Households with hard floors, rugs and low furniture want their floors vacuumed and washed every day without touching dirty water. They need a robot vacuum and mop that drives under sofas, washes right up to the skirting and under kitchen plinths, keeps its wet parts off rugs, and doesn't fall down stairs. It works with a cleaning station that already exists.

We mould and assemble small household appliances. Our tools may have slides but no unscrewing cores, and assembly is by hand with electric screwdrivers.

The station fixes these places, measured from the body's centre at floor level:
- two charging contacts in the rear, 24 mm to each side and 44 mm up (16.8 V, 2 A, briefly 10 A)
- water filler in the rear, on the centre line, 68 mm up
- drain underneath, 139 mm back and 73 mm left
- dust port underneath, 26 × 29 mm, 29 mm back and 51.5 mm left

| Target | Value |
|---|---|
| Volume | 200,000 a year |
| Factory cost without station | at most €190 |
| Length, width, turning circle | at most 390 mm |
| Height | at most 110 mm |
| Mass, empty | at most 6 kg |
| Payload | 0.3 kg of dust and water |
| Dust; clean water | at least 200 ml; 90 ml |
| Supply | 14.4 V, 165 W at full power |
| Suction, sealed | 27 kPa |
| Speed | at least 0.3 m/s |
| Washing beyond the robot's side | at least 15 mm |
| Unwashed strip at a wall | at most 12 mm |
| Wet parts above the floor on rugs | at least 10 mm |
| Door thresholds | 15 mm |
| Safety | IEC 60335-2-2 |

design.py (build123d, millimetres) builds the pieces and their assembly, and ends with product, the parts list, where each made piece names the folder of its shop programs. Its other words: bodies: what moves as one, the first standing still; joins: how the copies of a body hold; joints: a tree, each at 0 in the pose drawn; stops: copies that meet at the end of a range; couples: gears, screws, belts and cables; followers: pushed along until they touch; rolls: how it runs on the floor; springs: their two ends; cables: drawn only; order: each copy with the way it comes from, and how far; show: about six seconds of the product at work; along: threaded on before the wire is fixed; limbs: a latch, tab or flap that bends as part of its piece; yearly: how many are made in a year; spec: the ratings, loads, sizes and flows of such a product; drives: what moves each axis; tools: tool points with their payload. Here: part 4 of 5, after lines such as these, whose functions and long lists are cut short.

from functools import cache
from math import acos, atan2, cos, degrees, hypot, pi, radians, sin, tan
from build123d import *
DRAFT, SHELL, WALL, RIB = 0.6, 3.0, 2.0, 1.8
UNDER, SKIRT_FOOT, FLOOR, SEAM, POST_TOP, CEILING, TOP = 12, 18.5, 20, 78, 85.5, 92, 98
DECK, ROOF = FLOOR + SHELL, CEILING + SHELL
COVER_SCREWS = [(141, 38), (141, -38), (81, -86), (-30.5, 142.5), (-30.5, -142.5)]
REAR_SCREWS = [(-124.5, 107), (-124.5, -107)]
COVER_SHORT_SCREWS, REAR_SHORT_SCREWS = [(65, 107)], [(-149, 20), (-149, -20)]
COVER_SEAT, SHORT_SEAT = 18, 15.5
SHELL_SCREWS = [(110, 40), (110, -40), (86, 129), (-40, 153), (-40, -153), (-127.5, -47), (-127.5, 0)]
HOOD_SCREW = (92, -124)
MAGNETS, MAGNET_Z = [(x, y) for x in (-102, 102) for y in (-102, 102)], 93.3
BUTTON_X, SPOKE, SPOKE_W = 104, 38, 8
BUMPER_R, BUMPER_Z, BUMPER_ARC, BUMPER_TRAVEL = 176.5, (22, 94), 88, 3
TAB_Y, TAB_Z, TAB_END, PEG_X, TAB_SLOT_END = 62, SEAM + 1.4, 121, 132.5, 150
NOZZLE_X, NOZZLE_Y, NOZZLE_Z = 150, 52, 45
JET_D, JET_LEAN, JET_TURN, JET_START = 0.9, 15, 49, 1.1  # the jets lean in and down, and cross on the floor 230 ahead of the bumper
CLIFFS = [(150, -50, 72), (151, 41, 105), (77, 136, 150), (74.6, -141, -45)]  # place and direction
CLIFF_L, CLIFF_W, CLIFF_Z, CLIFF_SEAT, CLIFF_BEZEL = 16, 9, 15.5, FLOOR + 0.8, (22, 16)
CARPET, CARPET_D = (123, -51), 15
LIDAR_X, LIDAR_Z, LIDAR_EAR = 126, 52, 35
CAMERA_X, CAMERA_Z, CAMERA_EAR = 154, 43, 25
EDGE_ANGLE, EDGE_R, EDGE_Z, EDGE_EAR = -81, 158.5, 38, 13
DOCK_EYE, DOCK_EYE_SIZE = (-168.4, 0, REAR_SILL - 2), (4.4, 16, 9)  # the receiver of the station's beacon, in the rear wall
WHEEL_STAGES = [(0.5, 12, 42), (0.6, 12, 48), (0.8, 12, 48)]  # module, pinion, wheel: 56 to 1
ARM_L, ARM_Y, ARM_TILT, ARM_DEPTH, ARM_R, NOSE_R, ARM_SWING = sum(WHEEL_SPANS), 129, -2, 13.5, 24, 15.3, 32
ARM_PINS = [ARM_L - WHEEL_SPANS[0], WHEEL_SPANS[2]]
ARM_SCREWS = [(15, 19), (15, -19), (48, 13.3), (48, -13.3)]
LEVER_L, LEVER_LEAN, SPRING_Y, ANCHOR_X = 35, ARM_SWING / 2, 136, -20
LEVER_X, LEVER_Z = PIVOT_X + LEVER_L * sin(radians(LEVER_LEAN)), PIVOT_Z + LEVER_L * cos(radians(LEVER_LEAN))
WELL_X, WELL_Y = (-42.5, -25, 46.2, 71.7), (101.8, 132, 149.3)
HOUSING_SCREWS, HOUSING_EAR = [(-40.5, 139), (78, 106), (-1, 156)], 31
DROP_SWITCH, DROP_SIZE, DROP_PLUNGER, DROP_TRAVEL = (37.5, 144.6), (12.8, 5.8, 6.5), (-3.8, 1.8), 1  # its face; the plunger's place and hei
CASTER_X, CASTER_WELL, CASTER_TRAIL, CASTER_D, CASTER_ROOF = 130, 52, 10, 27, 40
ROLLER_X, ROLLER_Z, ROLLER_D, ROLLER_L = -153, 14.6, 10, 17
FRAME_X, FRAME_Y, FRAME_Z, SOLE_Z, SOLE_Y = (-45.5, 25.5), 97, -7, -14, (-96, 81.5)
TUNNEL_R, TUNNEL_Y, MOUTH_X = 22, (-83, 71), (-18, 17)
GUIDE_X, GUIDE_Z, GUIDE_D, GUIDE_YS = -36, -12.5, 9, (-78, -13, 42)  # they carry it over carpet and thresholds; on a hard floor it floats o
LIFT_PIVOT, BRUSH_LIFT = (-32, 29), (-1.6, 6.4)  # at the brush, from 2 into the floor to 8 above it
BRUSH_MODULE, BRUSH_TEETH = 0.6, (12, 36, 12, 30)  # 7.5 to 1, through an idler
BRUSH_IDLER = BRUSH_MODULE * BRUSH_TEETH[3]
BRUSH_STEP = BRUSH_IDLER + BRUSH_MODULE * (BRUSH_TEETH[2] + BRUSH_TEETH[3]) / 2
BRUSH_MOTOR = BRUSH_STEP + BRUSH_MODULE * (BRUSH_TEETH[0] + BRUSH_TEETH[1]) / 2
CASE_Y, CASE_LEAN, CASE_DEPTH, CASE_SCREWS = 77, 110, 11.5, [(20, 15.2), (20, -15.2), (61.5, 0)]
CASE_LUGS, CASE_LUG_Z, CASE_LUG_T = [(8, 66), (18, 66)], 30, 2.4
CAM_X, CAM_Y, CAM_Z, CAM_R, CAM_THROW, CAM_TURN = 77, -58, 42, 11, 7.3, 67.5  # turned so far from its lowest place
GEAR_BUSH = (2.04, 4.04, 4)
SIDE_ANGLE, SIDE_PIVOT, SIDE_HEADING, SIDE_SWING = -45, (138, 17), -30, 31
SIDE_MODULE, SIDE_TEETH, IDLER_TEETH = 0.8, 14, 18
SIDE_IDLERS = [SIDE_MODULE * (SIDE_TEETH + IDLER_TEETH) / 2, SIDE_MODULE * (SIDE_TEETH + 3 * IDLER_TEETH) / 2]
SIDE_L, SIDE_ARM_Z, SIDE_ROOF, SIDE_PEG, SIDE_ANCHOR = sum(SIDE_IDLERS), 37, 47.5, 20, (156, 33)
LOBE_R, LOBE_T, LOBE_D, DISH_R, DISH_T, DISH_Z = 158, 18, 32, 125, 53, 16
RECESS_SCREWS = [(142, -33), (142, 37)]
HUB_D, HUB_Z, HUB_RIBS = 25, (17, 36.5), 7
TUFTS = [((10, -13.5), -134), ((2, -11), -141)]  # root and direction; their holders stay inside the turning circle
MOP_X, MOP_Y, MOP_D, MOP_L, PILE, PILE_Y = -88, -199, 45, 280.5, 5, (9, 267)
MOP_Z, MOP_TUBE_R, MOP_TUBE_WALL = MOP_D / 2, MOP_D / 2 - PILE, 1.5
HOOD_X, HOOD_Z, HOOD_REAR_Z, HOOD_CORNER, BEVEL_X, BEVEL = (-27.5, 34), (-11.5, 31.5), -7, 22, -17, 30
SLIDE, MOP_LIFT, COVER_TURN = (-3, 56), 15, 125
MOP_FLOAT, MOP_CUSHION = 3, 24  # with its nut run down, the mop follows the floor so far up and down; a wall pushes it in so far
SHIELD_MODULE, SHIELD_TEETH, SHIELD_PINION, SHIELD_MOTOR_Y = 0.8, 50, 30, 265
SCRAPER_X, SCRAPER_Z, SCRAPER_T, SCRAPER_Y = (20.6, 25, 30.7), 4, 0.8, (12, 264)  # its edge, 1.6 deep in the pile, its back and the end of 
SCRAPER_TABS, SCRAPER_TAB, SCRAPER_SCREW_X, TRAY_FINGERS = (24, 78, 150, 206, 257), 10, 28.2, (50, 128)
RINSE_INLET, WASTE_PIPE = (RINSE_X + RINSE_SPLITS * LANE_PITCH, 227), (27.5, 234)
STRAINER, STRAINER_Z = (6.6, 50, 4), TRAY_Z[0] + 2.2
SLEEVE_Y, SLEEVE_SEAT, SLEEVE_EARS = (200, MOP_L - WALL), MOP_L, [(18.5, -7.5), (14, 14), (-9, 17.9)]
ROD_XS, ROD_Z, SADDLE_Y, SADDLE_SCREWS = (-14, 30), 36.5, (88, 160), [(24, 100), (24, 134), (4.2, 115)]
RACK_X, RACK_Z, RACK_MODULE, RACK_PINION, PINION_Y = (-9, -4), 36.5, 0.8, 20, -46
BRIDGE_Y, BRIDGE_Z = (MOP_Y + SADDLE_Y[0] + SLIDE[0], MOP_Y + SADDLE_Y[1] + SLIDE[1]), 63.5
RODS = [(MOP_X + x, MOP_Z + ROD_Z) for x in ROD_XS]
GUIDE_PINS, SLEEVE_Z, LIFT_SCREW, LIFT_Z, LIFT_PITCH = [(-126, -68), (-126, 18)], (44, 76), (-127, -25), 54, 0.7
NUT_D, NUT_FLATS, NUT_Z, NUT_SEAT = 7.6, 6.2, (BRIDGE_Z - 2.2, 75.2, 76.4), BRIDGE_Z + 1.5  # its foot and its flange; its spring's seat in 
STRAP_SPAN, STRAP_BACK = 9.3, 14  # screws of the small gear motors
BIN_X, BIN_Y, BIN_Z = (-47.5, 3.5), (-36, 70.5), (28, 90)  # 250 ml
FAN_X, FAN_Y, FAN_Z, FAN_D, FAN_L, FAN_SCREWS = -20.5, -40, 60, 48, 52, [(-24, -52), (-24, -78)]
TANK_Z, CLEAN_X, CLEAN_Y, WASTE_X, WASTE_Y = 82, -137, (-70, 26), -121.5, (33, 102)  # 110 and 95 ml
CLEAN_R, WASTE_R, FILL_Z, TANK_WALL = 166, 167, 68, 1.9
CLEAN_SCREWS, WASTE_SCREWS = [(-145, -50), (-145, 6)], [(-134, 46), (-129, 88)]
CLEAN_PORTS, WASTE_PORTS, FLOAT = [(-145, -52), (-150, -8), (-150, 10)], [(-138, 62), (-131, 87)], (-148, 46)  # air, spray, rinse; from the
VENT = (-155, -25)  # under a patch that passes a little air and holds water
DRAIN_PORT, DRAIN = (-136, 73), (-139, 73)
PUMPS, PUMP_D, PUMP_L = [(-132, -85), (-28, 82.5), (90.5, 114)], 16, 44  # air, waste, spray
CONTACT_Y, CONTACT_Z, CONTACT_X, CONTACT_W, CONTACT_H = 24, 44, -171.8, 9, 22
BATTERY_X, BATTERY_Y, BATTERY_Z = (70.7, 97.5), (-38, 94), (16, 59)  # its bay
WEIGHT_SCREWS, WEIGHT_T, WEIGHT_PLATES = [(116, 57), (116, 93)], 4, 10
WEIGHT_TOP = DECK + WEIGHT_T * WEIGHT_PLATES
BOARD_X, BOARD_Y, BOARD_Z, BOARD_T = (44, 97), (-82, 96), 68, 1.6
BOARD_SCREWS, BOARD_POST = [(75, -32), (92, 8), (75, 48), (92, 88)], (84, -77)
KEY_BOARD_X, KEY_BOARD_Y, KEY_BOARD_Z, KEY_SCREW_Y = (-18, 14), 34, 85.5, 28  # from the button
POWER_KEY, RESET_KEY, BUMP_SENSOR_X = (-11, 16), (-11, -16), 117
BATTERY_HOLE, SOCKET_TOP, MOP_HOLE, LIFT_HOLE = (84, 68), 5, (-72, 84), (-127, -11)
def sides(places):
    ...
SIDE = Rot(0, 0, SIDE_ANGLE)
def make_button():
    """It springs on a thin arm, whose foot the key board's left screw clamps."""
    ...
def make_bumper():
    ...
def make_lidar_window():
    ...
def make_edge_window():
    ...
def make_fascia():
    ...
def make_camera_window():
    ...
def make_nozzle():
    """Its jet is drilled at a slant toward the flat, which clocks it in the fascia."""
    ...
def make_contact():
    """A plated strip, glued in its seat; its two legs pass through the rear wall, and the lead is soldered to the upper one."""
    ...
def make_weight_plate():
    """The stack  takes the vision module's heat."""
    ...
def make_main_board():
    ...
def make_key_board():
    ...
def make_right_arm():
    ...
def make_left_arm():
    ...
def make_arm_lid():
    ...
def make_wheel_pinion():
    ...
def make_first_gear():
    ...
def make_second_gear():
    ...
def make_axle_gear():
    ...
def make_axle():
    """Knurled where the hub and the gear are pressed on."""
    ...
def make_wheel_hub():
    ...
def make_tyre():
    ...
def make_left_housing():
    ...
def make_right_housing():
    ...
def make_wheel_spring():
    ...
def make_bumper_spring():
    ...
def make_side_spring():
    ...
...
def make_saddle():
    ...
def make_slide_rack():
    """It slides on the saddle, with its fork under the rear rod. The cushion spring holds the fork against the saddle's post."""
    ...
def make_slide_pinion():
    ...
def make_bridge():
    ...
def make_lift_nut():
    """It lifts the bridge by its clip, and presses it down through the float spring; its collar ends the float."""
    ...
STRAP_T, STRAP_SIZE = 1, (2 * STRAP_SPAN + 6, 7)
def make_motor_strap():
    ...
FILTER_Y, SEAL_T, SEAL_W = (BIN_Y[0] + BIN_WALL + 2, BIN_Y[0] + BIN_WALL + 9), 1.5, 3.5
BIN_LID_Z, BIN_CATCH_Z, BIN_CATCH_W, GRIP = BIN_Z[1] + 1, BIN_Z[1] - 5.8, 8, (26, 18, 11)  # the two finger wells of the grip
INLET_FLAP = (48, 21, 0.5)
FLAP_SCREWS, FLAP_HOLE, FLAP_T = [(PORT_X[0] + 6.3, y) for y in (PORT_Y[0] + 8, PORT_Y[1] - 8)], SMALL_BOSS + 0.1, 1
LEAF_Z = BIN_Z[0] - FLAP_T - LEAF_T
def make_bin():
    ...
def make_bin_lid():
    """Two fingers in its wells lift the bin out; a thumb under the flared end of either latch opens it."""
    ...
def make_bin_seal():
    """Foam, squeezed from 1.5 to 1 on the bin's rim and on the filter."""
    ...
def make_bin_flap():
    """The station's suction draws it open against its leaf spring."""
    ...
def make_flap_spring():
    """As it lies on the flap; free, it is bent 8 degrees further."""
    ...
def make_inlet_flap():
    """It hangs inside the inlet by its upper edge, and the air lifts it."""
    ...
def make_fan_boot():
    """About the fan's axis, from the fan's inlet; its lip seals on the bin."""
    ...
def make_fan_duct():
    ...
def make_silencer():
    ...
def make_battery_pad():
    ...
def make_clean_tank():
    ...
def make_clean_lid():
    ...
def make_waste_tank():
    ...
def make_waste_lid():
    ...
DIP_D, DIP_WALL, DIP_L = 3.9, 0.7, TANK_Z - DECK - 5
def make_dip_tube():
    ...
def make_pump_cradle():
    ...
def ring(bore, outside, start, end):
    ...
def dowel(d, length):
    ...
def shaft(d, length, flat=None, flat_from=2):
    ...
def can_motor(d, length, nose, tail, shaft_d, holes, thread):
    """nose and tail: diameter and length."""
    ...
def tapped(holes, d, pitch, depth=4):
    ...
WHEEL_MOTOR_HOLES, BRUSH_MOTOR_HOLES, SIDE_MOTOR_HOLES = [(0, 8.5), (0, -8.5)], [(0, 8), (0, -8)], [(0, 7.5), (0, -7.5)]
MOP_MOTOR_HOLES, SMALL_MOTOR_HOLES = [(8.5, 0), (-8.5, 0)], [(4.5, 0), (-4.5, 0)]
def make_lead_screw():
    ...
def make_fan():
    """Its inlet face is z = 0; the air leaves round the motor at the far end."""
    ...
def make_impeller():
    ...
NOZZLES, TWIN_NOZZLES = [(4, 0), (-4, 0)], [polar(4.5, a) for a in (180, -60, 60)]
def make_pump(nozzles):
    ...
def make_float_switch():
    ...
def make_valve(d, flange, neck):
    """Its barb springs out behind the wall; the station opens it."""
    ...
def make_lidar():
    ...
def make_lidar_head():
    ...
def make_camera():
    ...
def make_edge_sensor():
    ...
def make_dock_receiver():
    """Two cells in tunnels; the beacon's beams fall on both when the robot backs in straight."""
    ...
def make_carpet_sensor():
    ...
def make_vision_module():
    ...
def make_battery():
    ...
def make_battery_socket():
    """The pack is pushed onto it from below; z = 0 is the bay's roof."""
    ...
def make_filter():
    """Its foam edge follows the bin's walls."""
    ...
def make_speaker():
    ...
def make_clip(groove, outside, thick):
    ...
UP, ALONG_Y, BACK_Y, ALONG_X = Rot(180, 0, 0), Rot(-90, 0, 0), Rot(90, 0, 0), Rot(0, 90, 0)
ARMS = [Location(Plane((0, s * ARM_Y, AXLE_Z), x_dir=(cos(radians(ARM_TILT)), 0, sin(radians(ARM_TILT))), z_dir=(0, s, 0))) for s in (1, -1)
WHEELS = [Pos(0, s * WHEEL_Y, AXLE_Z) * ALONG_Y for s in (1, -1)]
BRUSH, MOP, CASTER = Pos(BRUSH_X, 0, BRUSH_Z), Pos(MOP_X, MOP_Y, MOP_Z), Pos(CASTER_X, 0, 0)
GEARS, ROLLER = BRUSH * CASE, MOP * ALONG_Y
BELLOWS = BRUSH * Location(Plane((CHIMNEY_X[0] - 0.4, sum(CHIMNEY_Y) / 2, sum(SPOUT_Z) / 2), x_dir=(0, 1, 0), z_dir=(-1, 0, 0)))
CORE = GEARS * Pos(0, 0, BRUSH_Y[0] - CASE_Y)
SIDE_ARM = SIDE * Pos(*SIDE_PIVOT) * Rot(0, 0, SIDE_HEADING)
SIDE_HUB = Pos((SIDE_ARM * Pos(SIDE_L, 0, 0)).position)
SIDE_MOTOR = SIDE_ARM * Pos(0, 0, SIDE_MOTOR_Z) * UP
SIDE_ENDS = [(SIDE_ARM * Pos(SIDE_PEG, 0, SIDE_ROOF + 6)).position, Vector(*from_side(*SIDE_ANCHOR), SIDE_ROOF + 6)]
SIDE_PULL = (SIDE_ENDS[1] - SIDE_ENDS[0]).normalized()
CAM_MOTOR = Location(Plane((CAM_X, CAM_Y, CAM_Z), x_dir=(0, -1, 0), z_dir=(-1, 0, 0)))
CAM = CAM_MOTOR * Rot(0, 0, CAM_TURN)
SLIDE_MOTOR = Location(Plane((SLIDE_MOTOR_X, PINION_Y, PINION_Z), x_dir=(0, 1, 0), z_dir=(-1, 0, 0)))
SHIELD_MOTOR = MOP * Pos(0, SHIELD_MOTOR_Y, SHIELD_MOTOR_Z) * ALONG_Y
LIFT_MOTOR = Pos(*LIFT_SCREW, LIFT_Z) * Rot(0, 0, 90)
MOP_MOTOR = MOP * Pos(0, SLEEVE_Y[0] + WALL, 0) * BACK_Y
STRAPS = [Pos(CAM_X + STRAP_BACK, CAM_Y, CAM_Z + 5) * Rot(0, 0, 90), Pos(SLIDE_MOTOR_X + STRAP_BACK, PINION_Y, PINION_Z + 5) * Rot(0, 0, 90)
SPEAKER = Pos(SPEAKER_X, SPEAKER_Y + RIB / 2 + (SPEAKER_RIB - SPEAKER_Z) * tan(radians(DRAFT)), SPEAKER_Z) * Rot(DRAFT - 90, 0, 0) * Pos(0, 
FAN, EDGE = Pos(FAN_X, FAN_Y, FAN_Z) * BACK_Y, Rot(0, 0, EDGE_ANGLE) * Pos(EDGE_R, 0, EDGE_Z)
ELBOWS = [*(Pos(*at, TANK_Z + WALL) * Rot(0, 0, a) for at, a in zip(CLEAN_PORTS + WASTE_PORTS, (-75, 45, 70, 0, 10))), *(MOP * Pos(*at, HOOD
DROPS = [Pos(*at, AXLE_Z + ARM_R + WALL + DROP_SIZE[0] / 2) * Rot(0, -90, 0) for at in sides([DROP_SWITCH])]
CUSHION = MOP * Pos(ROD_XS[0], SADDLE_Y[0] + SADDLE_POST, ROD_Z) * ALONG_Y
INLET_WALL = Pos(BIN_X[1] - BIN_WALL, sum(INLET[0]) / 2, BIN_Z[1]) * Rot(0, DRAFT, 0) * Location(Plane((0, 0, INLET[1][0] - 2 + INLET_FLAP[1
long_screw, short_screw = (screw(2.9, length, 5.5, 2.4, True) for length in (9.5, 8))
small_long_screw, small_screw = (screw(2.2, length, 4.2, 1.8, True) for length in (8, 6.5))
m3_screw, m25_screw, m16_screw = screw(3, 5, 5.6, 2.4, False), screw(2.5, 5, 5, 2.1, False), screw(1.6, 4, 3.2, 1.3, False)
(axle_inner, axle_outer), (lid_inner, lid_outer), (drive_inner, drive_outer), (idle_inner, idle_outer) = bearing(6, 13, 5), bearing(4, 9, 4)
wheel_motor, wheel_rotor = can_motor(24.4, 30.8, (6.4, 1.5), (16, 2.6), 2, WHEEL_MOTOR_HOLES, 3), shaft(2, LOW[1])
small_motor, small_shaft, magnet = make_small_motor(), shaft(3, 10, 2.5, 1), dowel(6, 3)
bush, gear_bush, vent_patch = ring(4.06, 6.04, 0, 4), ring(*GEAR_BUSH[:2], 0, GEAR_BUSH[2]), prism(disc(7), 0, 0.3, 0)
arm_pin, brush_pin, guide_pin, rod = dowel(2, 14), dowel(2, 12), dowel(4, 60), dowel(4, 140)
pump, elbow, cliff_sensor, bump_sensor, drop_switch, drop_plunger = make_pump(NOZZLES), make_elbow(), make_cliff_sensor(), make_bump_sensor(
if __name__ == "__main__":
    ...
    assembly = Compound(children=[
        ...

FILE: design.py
        Pos(BUTTON_X, 0, 0) * make_button(),  # Button-1
        *[Pos(*at, z) * magnet for z in (MAGNET_Z - 3, MAGNET_Z) for at in MAGNETS],  # Magnet
        *[Pos(*at, COVER_SEAT) * UP * long_screw for at in COVER_SCREWS + REAR_SCREWS],  # Cover screw

        *[Pos(*at, SHORT_SEAT) * UP * small_screw for at in COVER_SHORT_SCREWS + REAR_SHORT_SCREWS],  # Short cover screw
        *[Pos(*at, POST_TOP + WALL) * long_screw for at in [*SHELL_SCREWS, HOOD_SCREW]],  # Shell screw
        Pos(0, 0, 0) * make_bumper(),  # Bumper-1
        *[Pos(PEG_X + 2.1, s * TAB_Y, TAB_Z) * ALONG_X * make_bumper_spring() for s in (1, -1)],  # Bumper spring
        Pos(0, 0, 0) * make_lidar_window(),  # Lidar window-1
        Pos(0, 0, 0) * make_edge_window(),  # Edge window-1
        Pos(0, 0, 0) * make_fascia(),  # Fascia-1
        Pos(0, 0, 0) * make_camera_window(),  # Camera window-1
        *[Pos(NOZZLE_X, s * NOZZLE_Y, NOZZLE_Z) * ALONG_X * Rot(0, 0, -s * JET_TURN) * make_nozzle() for s in (1, -1)],  # Spray nozzle
        *[Location(Plane((CONTACT_X, s * CONTACT_Y, CONTACT_Z), x_dir=(0, 0, 1), z_dir=(1, 0, 0))) * make_contact() for s in (1, -1)],  # Charging contact
        *[Pos(0, 0, DECK + k * WEIGHT_T) * make_weight_plate() for k in range(WEIGHT_PLATES)],  # Weight plate
        Pos(0, 0, BOARD_Z) * make_main_board(),  # Main board-1
        *[Pos(*at, BOARD_Z + BOARD_T) * short_screw for at in [*BOARD_SCREWS, BOARD_POST]],  # Board screw
        Pos(BUTTON_X, 0, KEY_BOARD_Z) * make_key_board(),  # Key board-1
        *[Pos(BUTTON_X, s * KEY_SCREW_Y, KEY_BOARD_Z) * UP * small_long_screw for s in (1, -1)],  # Key board screw
        Pos(0, 0, WEIGHT_TOP) * make_vision_module(),  # Vision module-1
        Pos(0, 0, BATTERY_Z[0]) * make_battery(),  # Battery-1
        Pos(*BATTERY_HOLE, BATTERY_Z[1]) * make_battery_socket(),  # Battery socket-1
        Pos(sum(BATTERY_X) / 2, sum(BATTERY_Y) / 2, UNDER + SHELL) * make_battery_pad(),  # Battery pad-1
        Pos(LIDAR_X, 0, LIDAR_Z) * make_lidar(),  # Lidar-1
        Pos(LIDAR_X, 0, LIDAR_Z) * make_lidar_head(),  # Lidar head-1
        Pos(CAMERA_X, 0, CAMERA_Z) * make_camera(),  # Camera-1
        *[Pos(*at) * long_screw for at in [*((LIDAR_X, s * LIDAR_EAR, LIDAR_Z + 2) for s in (1, -1)), *((CAMERA_X, s * CAMERA_EAR, CAMERA_Z + 2) for s in (1, -1)), *((*at, WEIGHT_TOP + 2) for at in WEIGHT_SCREWS)]],  # Module screw
        EDGE * make_edge_sensor(),  # Edge sensor-1
        *[Pos(BUMP_SENSOR_X, s * TAB_Y, CEILING - 3.5) * bump_sensor for s in (1, -1)],  # Bumper sensor
        *[place * small_screw for place in [*(EDGE * Pos(0, s * EDGE_EAR, 2) for s in (1, -1)), *(Pos(BUMP_SENSOR_X - 7, s * TAB_Y, CEILING - 5.5) * UP for s in (1, -1))]],  # Sensor screw
        *[Pos(x, y, CLIFF_Z) * Rot(0, 0, a) * cliff_sensor for x, y, a in CLIFFS],  # Cliff sensor
        Pos(*CARPET, UNDER + 2) * make_carpet_sensor(),  # Carpet sensor-1
        Pos(*DOCK_EYE) * make_dock_receiver(),  # Dock receiver-1
        SPEAKER * make_speaker(),  # Speaker-1
        # wheel modules, left and right
        Pos(0, 0, 0) * make_left_housing(),  # Left wheel housing-1
        Pos(0, 0, 0) * make_right_housing(),  # Right wheel housing-1
        *[Pos(*at, HOUSING_EAR + SHELL) * long_screw for at in sides(HOUSING_SCREWS)],  # Housing screw
        *[place * drop_switch for place in DROPS],  # Drop switch
        *[place * drop_plunger for place in DROPS],  # Drop plunger
        *[Pos(ANCHOR_X, s * SPRING_Y, LEVER_Z) * ALONG_X * make_wheel_spring() for s in (1, -1)],  # Wheel spring
        ARMS[0] * make_left_arm(),  # Left arm-1
        ARMS[1] * make_right_arm(),  # Right arm-1
        *[arm * make_arm_lid() for arm in ARMS],  # Arm lid
        *[arm * Pos(*at, ARM_DEPTH + WALL) * small_screw for arm in ARMS for at in ARM_SCREWS],  # Arm screw
        *[arm * Pos(ARM_L, 0, 0) * wheel_motor for arm in ARMS],  # Wheel motor
        *[arm * Pos(ARM_L, 0, 0) * wheel_rotor for arm in ARMS],  # Wheel rotor
        *[arm * Pos(ARM_L + x, y, WALL) * m3_screw for arm in ARMS for x, y in WHEEL_MOTOR_HOLES],  # Wheel motor screw
        *[arm * Pos(ARM_L, 0, 0) * make_wheel_pinion() for arm in ARMS],  # Wheel pinion
        *[arm * Pos(x, 0, 0.6) * arm_pin for arm in ARMS for x in ARM_PINS],  # Arm pin
        *[arm * Pos(ARM_PINS[0], 0, 0) * make_first_gear() for arm in ARMS],  # First gear
        *[arm * Pos(ARM_PINS[1], 0, 0) * make_second_gear() for arm in ARMS],  # Second gear
        *[arm * make_axle_gear() for arm in ARMS],  # Axle gear
        *[arm * make_axle() for arm in ARMS],  # Axle
        *[arm * Pos(0, 0, WALL - 5) * axle_inner for arm in ARMS],  # Axle bearing inner
        *[arm * Pos(0, 0, WALL - 5) * axle_outer for arm in ARMS],  # Axle bearing outer
        *[arm * Pos(0, 0, ARM_DEPTH) * lid_inner for arm in ARMS],  # Lid bearing inner
        *[arm * Pos(0, 0, ARM_DEPTH) * lid_outer for arm in ARMS],  # Lid bearing outer
        *[wheel * make_wheel_hub() for wheel in WHEELS],  # Wheel hub
        *[wheel * make_tyre() for wheel in WHEELS],  # Tyre
        # caster and rear roller
        CASTER * make_caster_fork(),  # Caster fork-1
        CASTER * make_caster_stem(),  # Caster stem-1
        CASTER * Pos(0, 0, CASTER_ROOF + 8.12) * make_clip(3.2, 7, 0.6),  # Caster clip-1
        CASTER * Pos(-CASTER_TRAIL, 0, CASTER_D / 2) * ALONG_Y * make_caster_wheel(),  # Caster wheel-1
        Pos(CASTER_X - CASTER_TRAIL, -15, CASTER_D / 2) * ALONG_Y * dowel(3, 30),  # Caster pin-1
        Pos(ROLLER_X, -15, ROLLER_Z) * ALONG_Y * dowel(3, 30),  # Roller pin-1
        Pos(ROLLER_X, 0, ROLLER_Z) * ALONG_Y * make_rear_roller(),  # Rear roller-1
        # main brush
        BRUSH * make_brush_chamber(),  # Brush chamber-1
        BRUSH * make_brush_cover(),  # Brush cover-1
        *[BRUSH * Pos(GUIDE_X, y, GUIDE_Z) * ALONG_Y * make_guide_wheel() for y in GUIDE_YS],  # Guide wheel
        BRUSH * Pos(LIP_X, TUNNEL_Y[1] - 1.2, SOLE_Z) * BACK_Y * make_brush_lip(),  # Brush lip-1
        CORE * make_brush_core(),  # Brush core-1
        CORE * make_brush_strips(),  # Brush strips-1
        CORE * make_brush_plug(),  # Brush plug-1
        CORE * Pos(0, 0, -5) * dowel(3, 12),  # Brush stub-1
        BRUSH * Pos(0, HOLDER_Y[0], 0) * ALONG_Y * make_bearing_holder(),  # Bearing holder-1
        BRUSH * Pos(0, HOLDER_Y[1] - 3, 0) * ALONG_Y * idle_inner,  # Idle bearing inner-1
        BRUSH * Pos(0, HOLDER_Y[1] - 3, 0) * ALONG_Y * idle_outer,  # Idle bearing outer-1
        GEARS * make_gear_case(),  # Gear case-1
        GEARS * make_gear_lid(),  # Gear lid-1
        *[GEARS * Pos(*at, CASE_DEPTH + WALL) * small_screw for at in CASE_SCREWS],  # Gear lid screw
        *[BRUSH * Pos(*at, CASE_LUG_Z + CASE_LUG_T) * long_screw for at in CASE_LUGS],  # Gear case screw
        GEARS * Pos(BRUSH_MOTOR, 0, 0) * can_motor(27.7, 38, (10, 2), (10, 3), 2.3, BRUSH_MOTOR_HOLES, 2.5),  # Brush motor-1
        GEARS * Pos(BRUSH_MOTOR, 0, 0) * shaft(2.3, FAR[1]),  # Brush rotor-1
        *[GEARS * Pos(BRUSH_MOTOR + x, y, WALL) * m25_screw for x, y in BRUSH_MOTOR_HOLES],  # Brush motor screw
        GEARS * Pos(BRUSH_MOTOR, 0, 0) * make_brush_pinion(),  # Brush pinion-1
        *[GEARS * Pos(*at, 0.6) * brush_pin for at in BRUSH_PINS],  # Brush gear pin
        GEARS * Pos(BRUSH_STEP, 0, 0) * make_brush_step_gear(),  # Brush step gear-1
        GEARS * Pos(BRUSH_IDLER, 0, 0) * make_brush_idler(),  # Brush idler-1
        *[GEARS * Pos(x, 0, z) * gear_bush for x, z in ((BRUSH_IDLER, NEAR[0]), (BRUSH_STEP, NEAR[0]), (BRUSH_STEP, FAR[1] - GEAR_BUSH[2]))],  # Gear bush
        GEARS * make_brush_gear(),  # Brush gear-1
        GEARS * Pos(0, 0, -3.5) * drive_inner,  # Drive bearing inner-1
        GEARS * Pos(0, 0, -3.5) * drive_outer,  # Drive bearing outer-1
        BELLOWS * make_bellows(),  # Bellows-1
        CAM * make_lift_cam(),  # Lift cam-1
        *[place * small_motor for place in (CAM_MOTOR, SLIDE_MOTOR, SHIELD_MOTOR)],  # Small gear motor
        *[place * small_shaft for place in (CAM, SLIDE_MOTOR, SHIELD_MOTOR)],  # Small motor shaft
        *[place * make_motor_strap() for place in STRAPS],  # Motor strap
        *[place * Pos(s * STRAP_SPAN, 0, STRAP_T) * small_screw for place in STRAPS for s in (1, -1)],  # Strap screw
        # side brush
        SIDE * make_side_recess(),  # Side recess-1
        *[SIDE * Pos(*at, DISH_Z + WALL) * UP * long_screw for at in RECESS_SCREWS],  # Recess screw
        SIDE_ARM * make_side_arm(),  # Side arm-1
        SIDE_ARM * make_side_lid(),  # Side lid-1
        SIDE_ARM * Pos(SIDE_IDLERS[1], 0, SIDE_LID_Z + 1.6) * small_screw,  # Side lid screw-1
        SIDE_MOTOR * can_motor(20, 35, (7, 1.5), (8, 2), 4, SIDE_MOTOR_HOLES, 2.5),  # Side motor-1
        SIDE_MOTOR * shaft(4, 11, 3.5),  # Side motor shaft-1
        *[SIDE_MOTOR * Pos(*at, WALL) * m25_screw for at in SIDE_MOTOR_HOLES],  # Side motor screw
        SIDE_ARM * make_side_pinion(),  # Side pinion-1
        *[SIDE_ARM * Pos(x, 0, 0) * Rot(0, 0, k * 180 / IDLER_TEETH) * make_side_idler() for k, x in zip((1, 0), SIDE_IDLERS)],  # Side idler
        SIDE_ARM * Pos(SIDE_L, 0, 0) * make_side_spindle(),  # Side spindle-1
        SIDE_ARM * Pos(SIDE_L, 0, 0) * make_side_hub(),  # Side hub-1
        SIDE_HUB * make_side_head(),  # Side head-1
        *[SIDE_HUB * tuft_place(root, heading) * make_tuft() for root, heading in TUFTS],  # Tuft
        SIDE_HUB * Pos(0, 0, HUB_Z[0] - 5.5) * UP * long_screw,  # Side brush screw-1
        Location(Plane(SIDE_ENDS[0] + SIDE_PULL * 1.5, z_dir=SIDE_PULL)) * make_side_spring(),  # Side spring-1
        # mop
        MOP * make_mop_housing(),  # Mop housing-1
        MOP * make_mop_cap(),  # Mop cap-1
        ROLLER * make_cap_button(),  # Cap button-1
        ROLLER * make_mop_tube(),  # Mop tube-1
        ROLLER * make_mop_pile(),  # Mop pile-1
        ROLLER * make_idle_plug(),  # Idle plug-1
        ROLLER * ring(10, 12, *IDLE_BUSH_Y),  # Idle bush-1
        ROLLER * ring(30.1, 32.04, *DRIVE_BUSH_Y),  # Drive bush-1
        ROLLER * make_drive_plug(),  # Drive plug-1
        ROLLER * make_drive_dog(),  # Drive dog-1
        ROLLER * make_motor_sleeve(),  # Motor sleeve-1
        *[MOP * Pos(x, SLEEVE_SEAT, z) * ALONG_Y * small_screw for x, z in SLEEVE_EARS],  # Sleeve screw
        MOP_MOTOR * can_motor(25, 62, (4.5, 1), (10, 2), 4, MOP_MOTOR_HOLES, 3),  # Mop motor-1
        MOP_MOTOR * shaft(4, 17, 3.5, 7),  # Mop motor shaft-1
        *[MOP_MOTOR * Pos(*at, WALL) * m3_screw for at in MOP_MOTOR_HOLES],  # Mop motor screw
        MOP_MOTOR * ring(3.9, 8.2, WALL, WALL + 3),  # Lip seal-1
        ROLLER * make_sleeve_plug(),  # Sleeve plug-1
        ROLLER * Rot(0, 0, -SHIELD_TURN) * make_mop_shield(),  # Mop cover-1
        ROLLER * make_shield_gear(),  # Cover gear-1
        SHIELD_MOTOR * make_shield_pinion(),  # Cover pinion-1
        MOP * make_nozzle_bar(),  # Nozzle bar-1
        MOP * Pos(0, 0, SCRAPER_Z - SCRAPER_T) * make_scraper(),  # Scraper-1
        *[MOP * Pos(SCRAPER_SCREW_X, y, SCRAPER_Z - SCRAPER_T) * UP * small_screw for y in SCRAPER_TABS],  # Scraper screw
        MOP * make_drip_tray(),  # Drip tray-1
        MOP * make_tray_button(),  # Tray button-1
        MOP * Pos(*WASTE_PIPE, STRAINER_Z) * make_strainer(),  # Strainer-1
        MOP * make_saddle(),  # Saddle-1
        MOP * make_slide_rack(),  # Slide rack-1
        CUSHION * make_cushion_spring(),  # Cushion spring-1
        *[MOP * Pos(*at, HOOD_Z[1] + WALL) * short_screw for at in SADDLE_SCREWS],  # Saddle screw
        Pos(0, 0, 0) * make_bridge(),  # Bridge-1
        *[Pos(x, sum(BRIDGE_Y) / 2 - 70, z) * ALONG_Y * rod for x, z in RODS],  # Slide rod
        SLIDE_MOTOR * make_slide_pinion(),  # Slide pinion-1
        *[Pos(*at, SLEEVE_Z[0] - 12) * guide_pin for at in GUIDE_PINS],  # Guide pin
        *[Pos(*GUIDE_PINS[0], z) * bush for z in (SLEEVE_Z[0], SLEEVE_Z[1] - 4)],  # Guide bush
        Pos(*LIFT_SCREW) * make_lift_nut(),  # Lift nut-1
        Pos(*LIFT_SCREW, BRIDGE_Z - 0.7) * make_clip(6, 12, 0.7),  # Nut clip-1
        Pos(*LIFT_SCREW, NUT_SEAT) * make_float_spring(),  # Float spring-1
        LIFT_MOTOR * small_motor,  # Lift motor-1
        LIFT_MOTOR * make_lead_screw(),  # Lift screw-1
        *[LIFT_MOTOR * Pos(*at, WALL) * m16_screw for at in SMALL_MOTOR_HOLES],  # Lift motor screw
        # air and water
        Pos(0, 0, 0) * make_bin(),  # Bin-1
        Pos(0, 0, 0) * make_bin_lid(),  # Bin lid-1
        Pos(0, 0, BIN_LID_Z - SEAL_T) * make_bin_seal(),  # Bin seal-1
        Pos(0, 0, BIN_Z[0] - FLAP_T) * make_bin_flap(),  # Bin flap-1
        Pos(0, 0, LEAF_Z) * make_flap_spring(),  # Flap spring-1
        *[Pos(*at, LEAF_Z) * UP * small_screw for at in FLAP_SCREWS],  # Flap screw
        INLET_WALL * make_inlet_flap(),  # Inlet flap-1
        Pos(0, 0, 0) * make_filter(),  # Filter-1
        Pos(0, 0, 0) * make_fan_duct(),  # Fan duct-1
        FAN * make_fan_boot(),  # Fan boot-1
        FAN * make_fan(),  # Fan-1
        FAN * make_impeller(),  # Impeller-1
        Pos(-16, -WELL_Y[0] + WALL - 0.3, 57) * ALONG_Y * make_silencer(),  # Silencer-1
        *[Pos(*at, FLOOR) * UP * long_screw for at in FAN_SCREWS + CLEAN_SCREWS + WASTE_SCREWS],  # Floor screw
        Pos(0, 0, 0) * make_clean_tank(),  # Clean tank-1
        Pos(0, 0, 0) * make_clean_lid(),  # Clean tank lid-1
        Pos(0, 0, 0) * make_waste_tank(),  # Waste tank-1
        Pos(0, 0, 0) * make_waste_lid(),  # Waste tank lid-1
        *[Pos(*at, TANK_Z - 1 - DIP_L) * make_dip_tube() for at in CLEAN_PORTS[1:]],  # Dip tube
        *[place * elbow for place in ELBOWS[:1] + ELBOWS[3:]],  # Elbow
        ELBOWS[1] * elbow,  # Spray valve-1
        ELBOWS[2] * elbow,  # Rinse valve-1
        Pos(*VENT, TANK_Z + WALL) * vent_patch,  # Vent patch-1
        Pos(*FLOAT, TANK_Z + WALL) * make_float_switch(),  # Float switch-1
        Pos(-CLEAN_R - 1.4, 0, FILL_Z) * ALONG_X * make_valve(8.5, 10, 3.1),  # Fill valve-1
        Pos(*DRAIN, UNDER + 1.5) * make_valve(9, 12, DECK + TANK_WALL - UNDER - 3),  # Drain valve-1
        *[Pos(*at, DECK) * make_pump_cradle() for at in PUMPS],  # Pump cradle
        Pos(*PUMPS[0], DECK + WALL) * pump,  # Air pump-1
        Pos(*PUMPS[1], DECK + WALL) * pump,  # Waste pump-1
        Pos(*PUMPS[2], DECK + WALL) * make_pump(TWIN_NOZZLES),  # Spray pump-1
    ])


# The product

BLACK, GLOSS, SMOKE, BLUE, GREY, NATURAL = "#26282b plastic", "#141517 plastic", "#0b0b0d plastic", "#1565e0 plastic", "#9c9fa3 plastic", "#e8e6df plastic"
BLEND, POM, NYLON, STEEL = "PC-ABS", "acetal (POM)", "PA6-GF30", "cold-heading steel C10C"
X, Y, Z, REAR, RIGHT, DOWN = [1, 0, 0], [0, 1, 0], [0, 0, 1], [-1, 0, 0], [0, -1, 0], [0, 0, -1]


def made(material, finish, *names, **more):
    return {name: {"folder": name.lower().replace(" ", "_"), "material": material, "finish": finish, **more} for name in names}


def bought(name, what, grams=None, finish="steel", **more):
    return {name: {"bought": what, **({"grams": grams, "finish": finish} if grams else {}), **more}}


def unit(names, what, grams, finish="steel", **more):
    """The fixed and the moving part of a bought unit."""
    return bought(names[0], what, grams[0], finish, **more) | bought(names[1], what, grams[1], finish)


def copies(name, *numbers):
    """One number: all up to it. Two: from the first to the second."""
    return [f"{name}-{k}" for k in range(numbers[0] if len(numbers) > 1 else 1, numbers[-1] + 1)]


def first(*names):
    return [f"{name}-1" for name in names]


def spot(place, *at):
    return [round(v, 3) for v in (place * Pos(*at)).position]


def hinge(name, on, at, axis, moves=None, **more):
    return {"name": name, "type": "hinge", "on": on, "moves": moves or name, "at": at, "axis": axis, **more}


def slide(name, on, moves, at, axis, span, **more):
    return {"name": name, "type": "slide", "on": on, "moves": moves, "at": at, "axis": axis, "range": span, **more}


def mesh(follows, drive, ratio, *between):
    return {"follows": follows, "drive": drive, "ratio": ratio, "between": list(between)}


def drive(joint, by, rated, peak, speed):
    return {"joint": joint, "by": by, "rated": rated, "peak": peak, "speed": speed}


def put(what, way=None, travel=100):
    return {"put": what if isinstance(what, list) else [what], **({"from": way, "travel": travel} if way else {})}


def group(name, base, *steps):
    return {"group": name, "steps": [put(base), *steps]}


SIDES = [("left", 1, 1), ("right", 2, -1)]  # name, number of its copies, sign of y
PIECES = (
    made(BLEND, BLACK, "Chassis", "Upper shell", "Top cover", "Bumper", "Button", "Left wheel housing", "Right wheel housing", "Brush chamber", "Brush cover", "Side recess", "Side arm", "Side lid", "Fan duct",
         "Spray nozzle", "Mop housing", "Mop cap", "Nozzle bar", "Mop cover", "Mop tube", "Idle plug", "Drive plug")
    | made(BLEND, GLOSS, "Bottom cover", "Rear cover", "Fascia")
    | made(NYLON, BLACK, "Left arm", "Right arm", "Arm lid", "Wheel hub", "Caster fork", "Gear case", "Gear lid", "Cover gear")
    | made("zinc", "zinc", "Drive dog")
    | made("aluminium A380", "aluminium", "Bridge")
    | made("PC", SMOKE, "Lidar window", "Edge window", "Camera window")
    | made("PC", "clear", "Bin", "Bin lid")
    | made(BLEND, GREY, "Clean tank", "Clean tank lid", "Waste tank", "Waste tank lid")
    | made(NYLON, BLUE, "Brush core", "Brush plug", "Side head")
    | made(BLEND, BLUE, "Cap button")
    | made(POM, BLUE, "Side hub", "Tray button")
    | made(POM, NATURAL, "Wheel pinion", "First gear", "Second gear", "Axle gear", "Brush step gear", "Brush gear", "Lift cam", "Side pinion", "Side idler", "Side spindle",
           "Slide pinion", "Saddle")
    | made(POM, NATURAL, "Lift nut", threads=[{"male": False, "d": 4, "pitch": LIFT_PITCH, "from": [0, 0, NUT_Z[2]], "to": [0, 0, NUT_Z[0]]}])
    | made("PA6", NATURAL, "Brush pinion", "Brush idler", "Slide rack")
    | made(POM, BLACK, "Caster wheel", "Rear roller", "Guide wheel", "Bearing holder", "Motor sleeve", "Cover pinion")
    | made("PP", BLACK, "Drip tray")
    | made("TPU", "#9c9fa3 rubber", "Tyre")
    | made("silicone", "black rubber", "Brush strips", "Fan boot", "Pump cradle", "Bin flap", "Sleeve plug")
    | made("rubber EPDM", "black rubber", "Brush lip", "Bellows", "Inlet flap")
    | made("PVC", "clear", "Dip tube")
    | made("foam", "black foam", "Silencer", "Battery pad", "Bin seal", "Strainer")
    | made("felt", "#a9abae felt", "Mop pile")
    | made(STEEL, "nickel", "Axle", "Caster stem")
    | made("phosphor bronze", "nickel", "Charging contact")
    | made("steel DC01", "zinc steel", "Weight plate")
    | made("stainless steel 304", "stainless steel", "Motor strap", "Scraper")
    | made("spring steel", "steel", "Wheel spring", "Bumper spring", "Side spring", "Float spring", "Cushion spring")
    | made("stainless spring steel 301", "stainless steel", "Flap spring", flexible=True)
    | made("FR4", "green", "Main board", "Key board")
    | {name: {"bought": size, "finish": "blackened steel"} for size, names in {
        "TAPPING 2.9x9.5": ("Cover screw", "Shell screw", "Module screw", "Housing screw", "Recess screw", "Side brush screw", "Floor screw", "Gear case screw"),
        "TAPPING 2.9x8": ("Board screw", "Saddle screw"), "TAPPING 2.2x8": ("Key board screw",),
        "TAPPING 2.2x6.5": ("Short cover screw", "Sensor screw", "Arm screw", "Gear lid screw", "Strap screw", "Side lid screw", "Sleeve screw")}.items() for name in names}
    | {name: {"bought": size, "finish": "stainless steel"} for name, size in (("Scraper screw", "TAPPING 2.2x6.5"), ("Flap screw", "TAPPING 2.2x6.5"), ("Guide pin", "ISO2338 4x60"), ("Slide rod", "ISO2338 4x140"))}  # A2, as they get wet

    # The machine screws in the motors have a locking patch, which also seals their heads.
    | {name: {"bought": size} for size, names in {
        "ISO7045 M3x5": ("Wheel motor screw", "Mop motor screw"), "ISO7045 M2.5x5": ("Brush motor screw", "Side motor screw"), "ISO7045 M1.6x4": ("Lift motor screw",),
        "ISO2338 2x14": ("Arm pin",), "ISO2338 2x12": ("Brush gear pin",), "ISO2338 3x30": ("Roller pin",), "ISO2338 3x12": ("Brush stub",),
        "BEARING 686": ("Axle bearing inner", "Axle bearing outer"), "BEARING 684": ("Lid bearing inner", "Lid bearing outer"), "BEARING 683": ("Idle bearing inner", "Idle bearing outer"),
        "BEARING 6800": ("Drive bearing inner", "Drive bearing outer"), "DIN6799 3.2": ("Caster clip",), "DIN6799 6": ("Nut clip",), "MAGNET 6x3": ("Magnet",)}.items() for name in names}
    | unit(("Wheel motor", "Wheel rotor"), "DC motor 370, 14.4 V 6 W 5500 rpm, with knurled shaft and Hall encoder", (59, 0.35), threads=tapped(WHEEL_MOTOR_HOLES, 3, 0.5))
    | unit(("Brush motor", "Brush rotor"), "DC motor 385, 14.4 V 17 W 10000 rpm, with knurled shaft", (79, 0.55), threads=tapped(BRUSH_MOTOR_HOLES, 2.5, 0.45))
    | unit(("Side motor", "Side motor shaft"), "gear motor 20 mm, 14.4 V 2 W 200 rpm", (38, 2), threads=tapped(SIDE_MOTOR_HOLES, 2.5, 0.45))
    | unit(("Mop motor", "Mop motor shaft"), "planetary gear motor 25 mm, 14.4 V 12 W 240 rpm, with thermal cut-out", (128, 2), threads=tapped(MOP_MOTOR_HOLES, 3, 0.5))
    | unit(("Small gear motor", "Small motor shaft"), "gear motor N20, 12 V 1 W 50 rpm, with Hall encoder", (12, 1))
    | bought("Lift motor", "gear motor N20 with M4 lead screw, 12 V 1.5 W 860 rpm, with Hall encoder", 12, threads=tapped(SMALL_MOTOR_HOLES, 1.6, 0.35, 3))
    | bought("Lift screw", "gear motor N20 with M4 lead screw, 12 V 1.5 W 860 rpm, with Hall encoder", 3, threads=[{"male": True, "d": 4, "pitch": LIFT_PITCH, "from": [0, 0, 32], "to": [0, 0, 2]}])
    | unit(("Fan", "Impeller"), "brushless suction fan motor 14.4 V 100 W 27 kPa, with driver", (160, 15), BLACK)
    | unit(("Lidar", "Lidar head"), "time-of-flight lidar 5 V 1.2 W, with its motor", (28, 17), BLACK)
    | bought("Battery", "lithium-ion pack of four pouch cells, 4S 14.4 V 4000 mAh, with protection board and thermistor", 400, "#2d3a55 plastic")
    | bought("Battery socket", "snap-in blade connector for battery packs, 3 poles 20 A", 2, BLACK)
    | bought("Vision module", "vision computer module with Wi-Fi and heat sink, 5 V 3 W", 42, "aluminium")
    | bought("Camera", "camera module with structured light and lamp, 5 V 1 W", 14, GLOSS)
    | bought("Edge sensor", "line laser distance sensor 5 V 0.3 W", 5, GLOSS)
    | bought("Bumper sensor", "slotted light barrier 3.3 V", 1, BLACK)
    | bought("Cliff sensor", "infrared reflex sensor 3.3 V", 2, SMOKE)
    | bought("Carpet sensor", "ultrasonic carpet sensor 3.3 V 300 kHz", 4, "#1d1413 plastic")
    | bought("Dock receiver", "infrared beacon receiver with two cells, 3.3 V", 1, SMOKE)
    | unit(("Drop switch", "Drop plunger"), "microswitch 12.8 x 5.8, plunger travel 1", (0.9, 0.1), BLACK)
    | bought("Float switch", "reed float switch", 3, NATURAL)
    | bought("Speaker", "speaker 28 mm, 8 ohm 1 W", 7, BLACK)
    | bought("Air pump", "diaphragm air pump 12 V 1.5 W, with relief valve at 10 kPa", 24, NATURAL)
    | bought("Waste pump", "diaphragm air pump 12 V 1.5 W, with relief valve at 10 kPa", 24, NATURAL)
    | bought("Spray pump", "diaphragm water pump 12 V 1.5 W, with two outlets", 27, NATURAL)
    | bought("Fill valve", "duckbill check valve for an 8 mm hole", 1, "black rubber", material="silicone")
    | bought("Drain valve", "cross-slit drain valve for an 8.6 mm hole, holds 15 kPa each way", 1, "black rubber", material="silicone")
    | bought("Lip seal", "rotary lip seal 4 x 8 x 3", 0.3, "black rubber", material="rubber NBR")
    | bought("Elbow", "hose elbow, 4 mm stem and 3 mm barb", 0.3, NATURAL, material="ABS")
    | bought("Rinse valve", "elbow check valve against siphoning, 4 mm stem and 3 mm barb, opens at 3 kPa", 0.4, NATURAL, material="ABS")
    | bought("Spray valve", "spring-loaded elbow check valve, 4 mm stem and 3 mm barb, opens at 20 kPa", 0.5, NATURAL, material="ABS")
    | bought("Vent patch", "adhesive ePTFE vent patch 7 mm", 0.02, "white")
    | bought("Guide bush", "polymer plain bearing 4 x 6 x 4, bore E10 once pressed in", 0.1, GREY, material=POM)
    | bought("Gear bush", "oiled sintered bronze bush 2 x 4 x 4", 0.25, "bronze", material="sintered bronze")
    | bought("Idle bush", "polymer plain bearing 10 x 12 x 5", 0.3, GREY, material=POM)
    | bought("Drive bush", "polymer plain bearing 30 x 32 x 8", 1.1, GREY, material=POM)
    | bought("Caster pin", "grooved pin ISO 8745 3x30", 1.6)
    | bought("Filter", "pleated filter E11 with foam edge", 9, "white")
    | bought("Tuft", "tuft of nylon bristles", 0.4, BLACK, material="PA6", flexible=True)
)

BODIES, JOINTS, COUPLES, JOINS, WHEEL_STEPS = {"body": []}, [], [], [], []
for (side, k, s), arm in zip(SIDES, ARMS):
    own, case, out, inward = (lambda *names: [f"{name}-{k}" for name in names]), f"{side.title()} arm-1", [0, s, 0], [0, -s, 0]
    pins, lid_screws, motor_screws = copies("Arm pin", 2 * k - 1, 2 * k), copies("Arm screw", 4 * k - 3, 4 * k), copies("Wheel motor screw", 2 * k - 1, 2 * k)
    BODIES |= {f"{side} arm": [case, *own("Arm lid", "Wheel motor", "Axle bearing outer", "Lid bearing outer"), *pins, *lid_screws, *motor_screws],
               f"{side} wheel": own("Tyre", "Wheel hub", "Axle", "Axle gear", "Axle bearing inner", "Lid bearing inner"),
               f"{side} second gear": own("Second gear"), f"{side} first gear": own("First gear"), f"{side} rotor": own("Wheel rotor", "Wheel pinion"), f"{side} drop switch": own("Drop plunger")}
    JOINTS += [hinge(f"{side} suspension", "body", spot(arm, ARM_L, 0, 0), RIGHT, f"{side} arm", range=[0, ARM_SWING], lifted=True),
               slide(f"{side} drop switch", "body", f"{side} drop switch", spot(DROPS[k - 1], DROP_PLUNGER[0], 0, 0), REAR, [0, DROP_TRAVEL]),
               *(hinge(f"{side} {name}", f"{side} arm", spot(arm, x, 0, 0), Y) for name, x in (("wheel", 0), ("second gear", ARM_PINS[1]), ("first gear", ARM_PINS[0]), ("rotor", ARM_L)))]
    chain = [("rotor", "Wheel pinion"), ("first gear", "First gear"), ("second gear", "Second gear"), ("wheel", "Axle gear")]
    COUPLES += [mesh(f"{side} {a[0]}", f"{side} {b[0]}", -large / small, *own(a[1], b[1])) for a, b, (_, small, large) in zip(chain, chain[1:], WHEEL_STAGES)][::-1]
    JOINS += [[*own("Tyre", "Wheel hub"), "overmould"], [*own("Axle bearing outer"), case, "press"], [*own("Drop switch"), f"{side.title()} wheel housing-1", "snap"], *([pin, case, "press"] for pin in pins),
              *([*own(*pair), "press"] for pair in (("Wheel hub", "Axle"), ("Axle gear", "Axle"), ("Axle bearing inner", "Axle"), ("Lid bearing inner", "Axle"), ("Lid bearing outer", "Arm lid"), ("Wheel pinion", "Wheel rotor")))]
    WHEEL_STEPS += [
        group(f"{side} wheel", own("Wheel hub"), put(own("Tyre"), out, 30)),
        group(f"{side} drive", case, put(own("Axle bearing inner", "Axle bearing outer"), out, 30), put(own("Wheel motor", "Wheel rotor"), inward, 50), put(motor_screws, out, 30), put(own("Wheel pinion"), out, 30),
              put(pins, out, 30), put(own("Axle"), out, 50), put(own("Axle gear"), out, 30), put(own("First gear"), out, 30), put(own("Second gear"), out, 30),
              put(own("Lid bearing inner", "Lid bearing outer"), out, 30), put(own("Arm lid"), out, 30), put(lid_screws, out, 30), put(f"@{side} wheel", inward, 50)),
        put(f"@{side} drive", Z), put(f"{side.title()} wheel housing-1", Z), put(copies("Housing screw", 3 * k - 2, 3 * k), Z), put(own("Drop switch", "Drop plunger"), Z, 40), put(own("Wheel spring"), Z, 40)]

BODIES |= {
    "bumper": first("Bumper"),
    "caster": first("Caster fork", "Caster stem", "Caster clip", "Caster pin"), "caster wheel": first("Caster wheel"), "rear roller": first("Rear roller"),
    "brush chamber": [*first("Brush chamber", "Brush cover", "Brush lip", "Bearing holder", "Idle bearing outer", "Gear case", "Gear lid", "Brush motor", "Drive bearing outer", "Bellows"),
                      *copies("Gear lid screw", 3), *copies("Gear case screw", 2), *copies("Brush motor screw", 2), *copies("Brush gear pin", 2)],
    "brush": first("Brush core", "Brush strips", "Brush plug", "Brush stub", "Idle bearing inner", "Brush gear", "Drive bearing inner"),
    "brush idler": first("Brush idler", "Gear bush"), "brush step gear": ["Brush step gear-1", *copies("Gear bush", 2, 3)], "brush rotor": first("Brush rotor", "Brush pinion"),
    **{f"guide wheel {k}": [f"Guide wheel-{k}"] for k in (1, 2, 3)},
    "lift cam": first("Lift cam", "Small motor shaft"),
    "side arm": [*first("Side arm", "Side lid", "Side lid screw", "Side motor"), *copies("Side motor screw", 2)],
    "side brush": [*first("Side spindle", "Side hub", "Side head", "Side brush screw"), *copies("Tuft", 2)],
    "inner idler": ["Side idler-1"], "outer idler": ["Side idler-2"], "side pinion": first("Side pinion", "Side motor shaft"),
    "lift nut": first("Lift nut", "Nut clip"), "rack": first("Slide rack"),
    "bridge": ["Bridge-1", "Small gear motor-2", "Motor strap-2", *copies("Strap screw", 3, 4), *copies("Slide rod", 2), *copies("Guide bush", 2)],
    "lift screw": first("Lift screw"), "slide pinion": ["Slide pinion-1", "Small motor shaft-2"],
    "carriage": [*first("Mop housing", "Mop cap", "Cap button", "Motor sleeve", "Mop motor", "Lip seal", "Sleeve plug", "Nozzle bar", "Scraper", "Drip tray", "Tray button", "Strainer", "Saddle"), "Small gear motor-3", "Motor strap-3",
                 *copies("Strap screw", 5, 6), *copies("Sleeve screw", 3), *copies("Mop motor screw", 2), *copies("Scraper screw", len(SCRAPER_TABS)), *copies("Saddle screw", 3), *copies("Elbow", 4, 5)],
    "mop": first("Mop tube", "Mop pile", "Idle plug", "Idle bush", "Drive bush", "Drive plug", "Drive dog", "Mop motor shaft"),
    "mop cover": first("Mop cover", "Cover gear"), "cover pinion": ["Cover pinion-1", "Small motor shaft-3"],
    "impeller": first("Impeller"), "lidar": first("Lidar head")}

MOP_HOME, KEY_ROOT, FLAP_ROOT = {"mop slide": SLIDE[1]}, (0, 20, KEY_BOARD_Z + BOARD_T + 1.8), INLET_FLAP[1] / 2 - 4
JOINTS += [
    slide("bumper", "body", "bumper", [BUMPER_R, 0, TAB_Z], REAR, [0, BUMPER_TRAVEL]),
    hinge("caster", "body", [CASTER_X, 0, CASTER_ROOF], Z), hinge("caster wheel", "caster", [CASTER_X - CASTER_TRAIL, 0, CASTER_D / 2], Y), hinge("rear roller", "body", [ROLLER_X, 0, ROLLER_Z], Y),
    hinge("lift cam", "body", spot(CAM_MOTOR, 0, 0, 0), REAR, range=[-CAM_TURN, 180 - CAM_TURN]),
    hinge("brush lift", "body", [LIFT_PIVOT[0], 0, LIFT_PIVOT[1]], RIGHT, "brush chamber", range=list(BRUSH_LIFT)),
    *(hinge(name, "brush chamber", spot(GEARS, x, 0, 0), Y) for name, x in (("brush", 0), ("brush idler", BRUSH_IDLER), ("brush step gear", BRUSH_STEP), ("brush rotor", BRUSH_MOTOR))),
    *(hinge(f"guide wheel {k}", "brush chamber", spot(BRUSH, GUIDE_X, y, GUIDE_Z), Y) for k, y in enumerate(GUIDE_YS, 1)),
    hinge("side arm", "body", spot(SIDE_ARM, 0, 0, SIDE_ARM_Z), DOWN, range=[0, SIDE_SWING]),
    *(hinge(name, "side arm", spot(SIDE_ARM, x, 0, SIDE_ARM_Z), Z) for name, x in (("side brush", SIDE_L), ("outer idler", SIDE_IDLERS[1]), ("inner idler", SIDE_IDLERS[0]), ("side pinion", 0))),
    slide("mop lift", "body", "lift nut", [*LIFT_SCREW, BRIDGE_Z], Z, [-MOP_FLOAT, MOP_LIFT], after=MOP_HOME), hinge("lift screw", "body", [*LIFT_SCREW, LIFT_Z], Z),
    slide("mop float", "lift nut", "bridge", [*GUIDE_PINS[0], BRIDGE_Z], Z, [0, 2 * MOP_FLOAT], after={"mop lift": -MOP_FLOAT}),
    slide("mop slide", "bridge", "rack", [MOP_X + ROD_XS[0], PINION_Y, MOP_Z + ROD_Z], Y, list(SLIDE)), hinge("slide pinion", "bridge", spot(SLIDE_MOTOR, 0, 0, 0), X),
    slide("mop cushion", "rack", "carriage", spot(CUSHION, 0, 0, 0), Y, [0, MOP_CUSHION]),
    hinge("mop", "carriage", spot(MOP, 0, 0, 0), Y),
    hinge("mop cover", "carriage", spot(MOP, 0, 0, 0), RIGHT, range=[0, COVER_TURN], after=MOP_HOME | {"mop lift": MOP_LIFT}), hinge("cover pinion", "carriage", spot(SHIELD_MOTOR, 0, 0, 0), RIGHT),
    hinge("fan", "body", spot(FAN, 0, 0, 0), Y, "impeller"), hinge("lidar", "body", [LIDAR_X, 0, LIDAR_Z], Z)]

COUPLES += [
    mesh("brush idler", "brush", -1, "Brush idler-1", "Brush gear-1"),
    mesh("brush step gear", "brush idler", -BRUSH_TEETH[3] / BRUSH_TEETH[2], "Brush step gear-1", "Brush idler-1"),
    mesh("brush rotor", "brush step gear", -BRUSH_TEETH[1] / BRUSH_TEETH[0], "Brush pinion-1", "Brush step gear-1"),
    mesh("outer idler", "side brush", -SIDE_TEETH / IDLER_TEETH, "Side idler-2", "Side spindle-1"),
    mesh("inner idler", "outer idler", -1, "Side idler-1", "Side idler-2"),
    mesh("side pinion", "inner idler", -IDLER_TEETH / SIDE_TEETH, "Side pinion-1", "Side idler-1"),
    mesh("lift screw", "mop lift", -360 / LIFT_PITCH, "Lift screw-1", "Lift nut-1"),
    mesh("slide pinion", "mop slide", 360 / (pi * RACK_MODULE * RACK_PINION), "Slide pinion-1", "Slide rack-1"),
    mesh("cover pinion", "mop cover", -SHIELD_TEETH / SHIELD_PINION, "Cover pinion-1", "Cover gear-1")]

JOINS += [
    *([f"Magnet-{k}", "Upper shell-1" if k < 5 else "Top cover-1", "glue"] for k in range(1, 9)), *([f"Magnet-{k}", f"Magnet-{k + 4}", "magnet"] for k in range(1, 5)),
    *([a, b, "glue"] for many, b in (
        (copies("Spray nozzle", 2), "Fascia-1"), (copies("Tuft", 2), "Side head-1"), (copies("Charging contact", 2), "Upper shell-1"), ([*copies("Cliff sensor", 4), "Carpet sensor-1", "Dock receiver-1"], "Chassis-1"),
        ([*copies("Dip tube", 2), *first("Elbow", "Spray valve", "Rinse valve", "Vent patch")], "Clean tank lid-1"), ([*copies("Elbow", 2, 3), "Float switch-1"], "Waste tank lid-1"),
        (copies("Elbow", 4, 5), "Mop housing-1"), (["Cap button-1"], "Mop cap-1")) for a in many),
    *([a, b, "press"] for many, b in (
        (first("Caster stem", "Caster pin"), "Caster fork-1"),
        ([*copies("Brush gear pin", 2), "Drive bearing outer-1"], "Gear case-1"), ([*copies("Guide pin", 2), *copies("Pump cradle", 3)], "Chassis-1"),
        ([*copies("Slide rod", 2), *copies("Guide bush", 2)], "Bridge-1"), (copies("Gear bush", 2, 3), "Brush step gear-1"),
        (["Air pump-1"], "Pump cradle-1"), (["Waste pump-1"], "Pump cradle-2"), (["Spray pump-1"], "Pump cradle-3"),
        (["Slide pinion-1"], "Small motor shaft-2"), (["Cover pinion-1"], "Small motor shaft-3")) for a in many),
    *([*first(a, b), how] for how, pairs in {
        "press": [("Idle bearing inner", "Brush stub"), ("Idle bearing outer", "Bearing holder"), ("Drive bearing inner", "Brush gear"), ("Brush pinion", "Brush rotor"),
                  ("Lift cam", "Small motor shaft"), ("Side pinion", "Side motor shaft"), ("Drive dog", "Mop motor shaft"), ("Lip seal", "Motor sleeve"),
                  ("Sleeve plug", "Motor sleeve"), ("Idle bush", "Idle plug"), ("Drive bush", "Mop tube"), ("Gear bush", "Brush idler"), ("Tray button", "Drip tray"),
                  ("Fan boot", "Fan"), ("Fan boot", "Fan duct"), ("Fill valve", "Clean tank"), ("Drain valve", "Waste tank")],
        "glue": [("Lidar window", "Chassis"), ("Edge window", "Chassis"), ("Fascia", "Chassis"), ("Camera window", "Fascia"), ("Speaker", "Chassis"), ("Silencer", "Right wheel housing"), ("Battery pad", "Bottom cover"),
                 ("Brush lip", "Brush cover"), ("Bellows", "Brush chamber"), ("Mop cover", "Cover gear"), ("Mop pile", "Mop tube"), ("Idle plug", "Mop tube"), ("Drive plug", "Mop tube"),
                 ("Bin seal", "Bin lid"), ("Inlet flap", "Bin")],
        "weld": [("Brush plug", "Brush core"), ("Clean tank lid", "Clean tank"), ("Waste tank lid", "Waste tank"), ("Nozzle bar", "Mop housing")],
        "snap": [("Brush cover", "Brush chamber"), ("Battery socket", "Chassis"), ("Mop cap", "Mop housing"), ("Drip tray", "Mop housing"), ("Bin lid", "Bin")],
        "overmould": [("Brush strips", "Brush core"), ("Brush plug", "Brush stub")], "rests": [("Bin", "Chassis")]}.items() for a, b in pairs)]


def small_drive(k, wheel, out):
    """A small gear motor gets its wheel, drops into its cradle and is strapped down."""
    return [group(f"small drive {k}", [f"Small gear motor-{k}", f"Small motor shaft-{k}"], put(wheel, out, 20)), put(f"@small drive {k}", Z, 60), put(f"Motor strap-{k}", Z, 60), put(copies("Strap screw", 2 * k - 1, 2 * k), Z, 60)]


ORDER = [
    put("Chassis-1"), put([*copies("Cliff sensor", 4), "Carpet sensor-1"], DOWN, 20), put("Battery socket-1", DOWN, 60), put("Dock receiver-1", Z, 70),
    # mop: lift motor, guide pins, bridge and carriage
    put(first("Lift motor", "Lift screw"), DOWN), put(copies("Lift motor screw", 2), Z, 50), put(copies("Guide pin", 2), Z),
    group("saddle", "Saddle-1", put("Slide rack-1", Z, 20), put("Cushion spring-1", Z, 20)),
    group("bridge", "Bridge-1", put("Guide bush-1", DOWN, 20), put("Guide bush-2", Z, 20), put("Float spring-1", Z, 20), put("Lift nut-1", Z, 30), put("Nut clip-1", REAR, 15),
          put("@saddle", DOWN, 40), put(copies("Slide rod", 2), RIGHT, 150), *small_drive(2, "Slide pinion-1", REAR)),
    put("@bridge", Z),
    group("mop drive", "Motor sleeve-1", put(first("Mop motor", "Mop motor shaft"), Y, 110), put("Lip seal-1", RIGHT, 30), put(copies("Mop motor screw", 2), RIGHT, 30), put("Drive dog-1", RIGHT, 30),
          put("Sleeve plug-1", Y, 20), put("Cover gear-1", RIGHT, 110), put("Mop cover-1", RIGHT, 110)),
    group("tray", "Drip tray-1", put("Tray button-1", RIGHT, 20), put("Strainer-1", Z, 20)),
    group("carriage", "Mop housing-1", put("Nozzle bar-1", DOWN, 60), put("Scraper-1", DOWN, 60), put(copies("Scraper screw", len(SCRAPER_TABS)), DOWN, 60), put("@mop drive", DOWN, 60), put(copies("Sleeve screw", 3), Y, 20),
          *small_drive(3, "Cover pinion-1", Y), put(copies("Elbow", 4, 5), Z, 20), put("@tray", DOWN, 40)),
    put("@carriage", DOWN), put(copies("Saddle screw", 3), Z, 50),
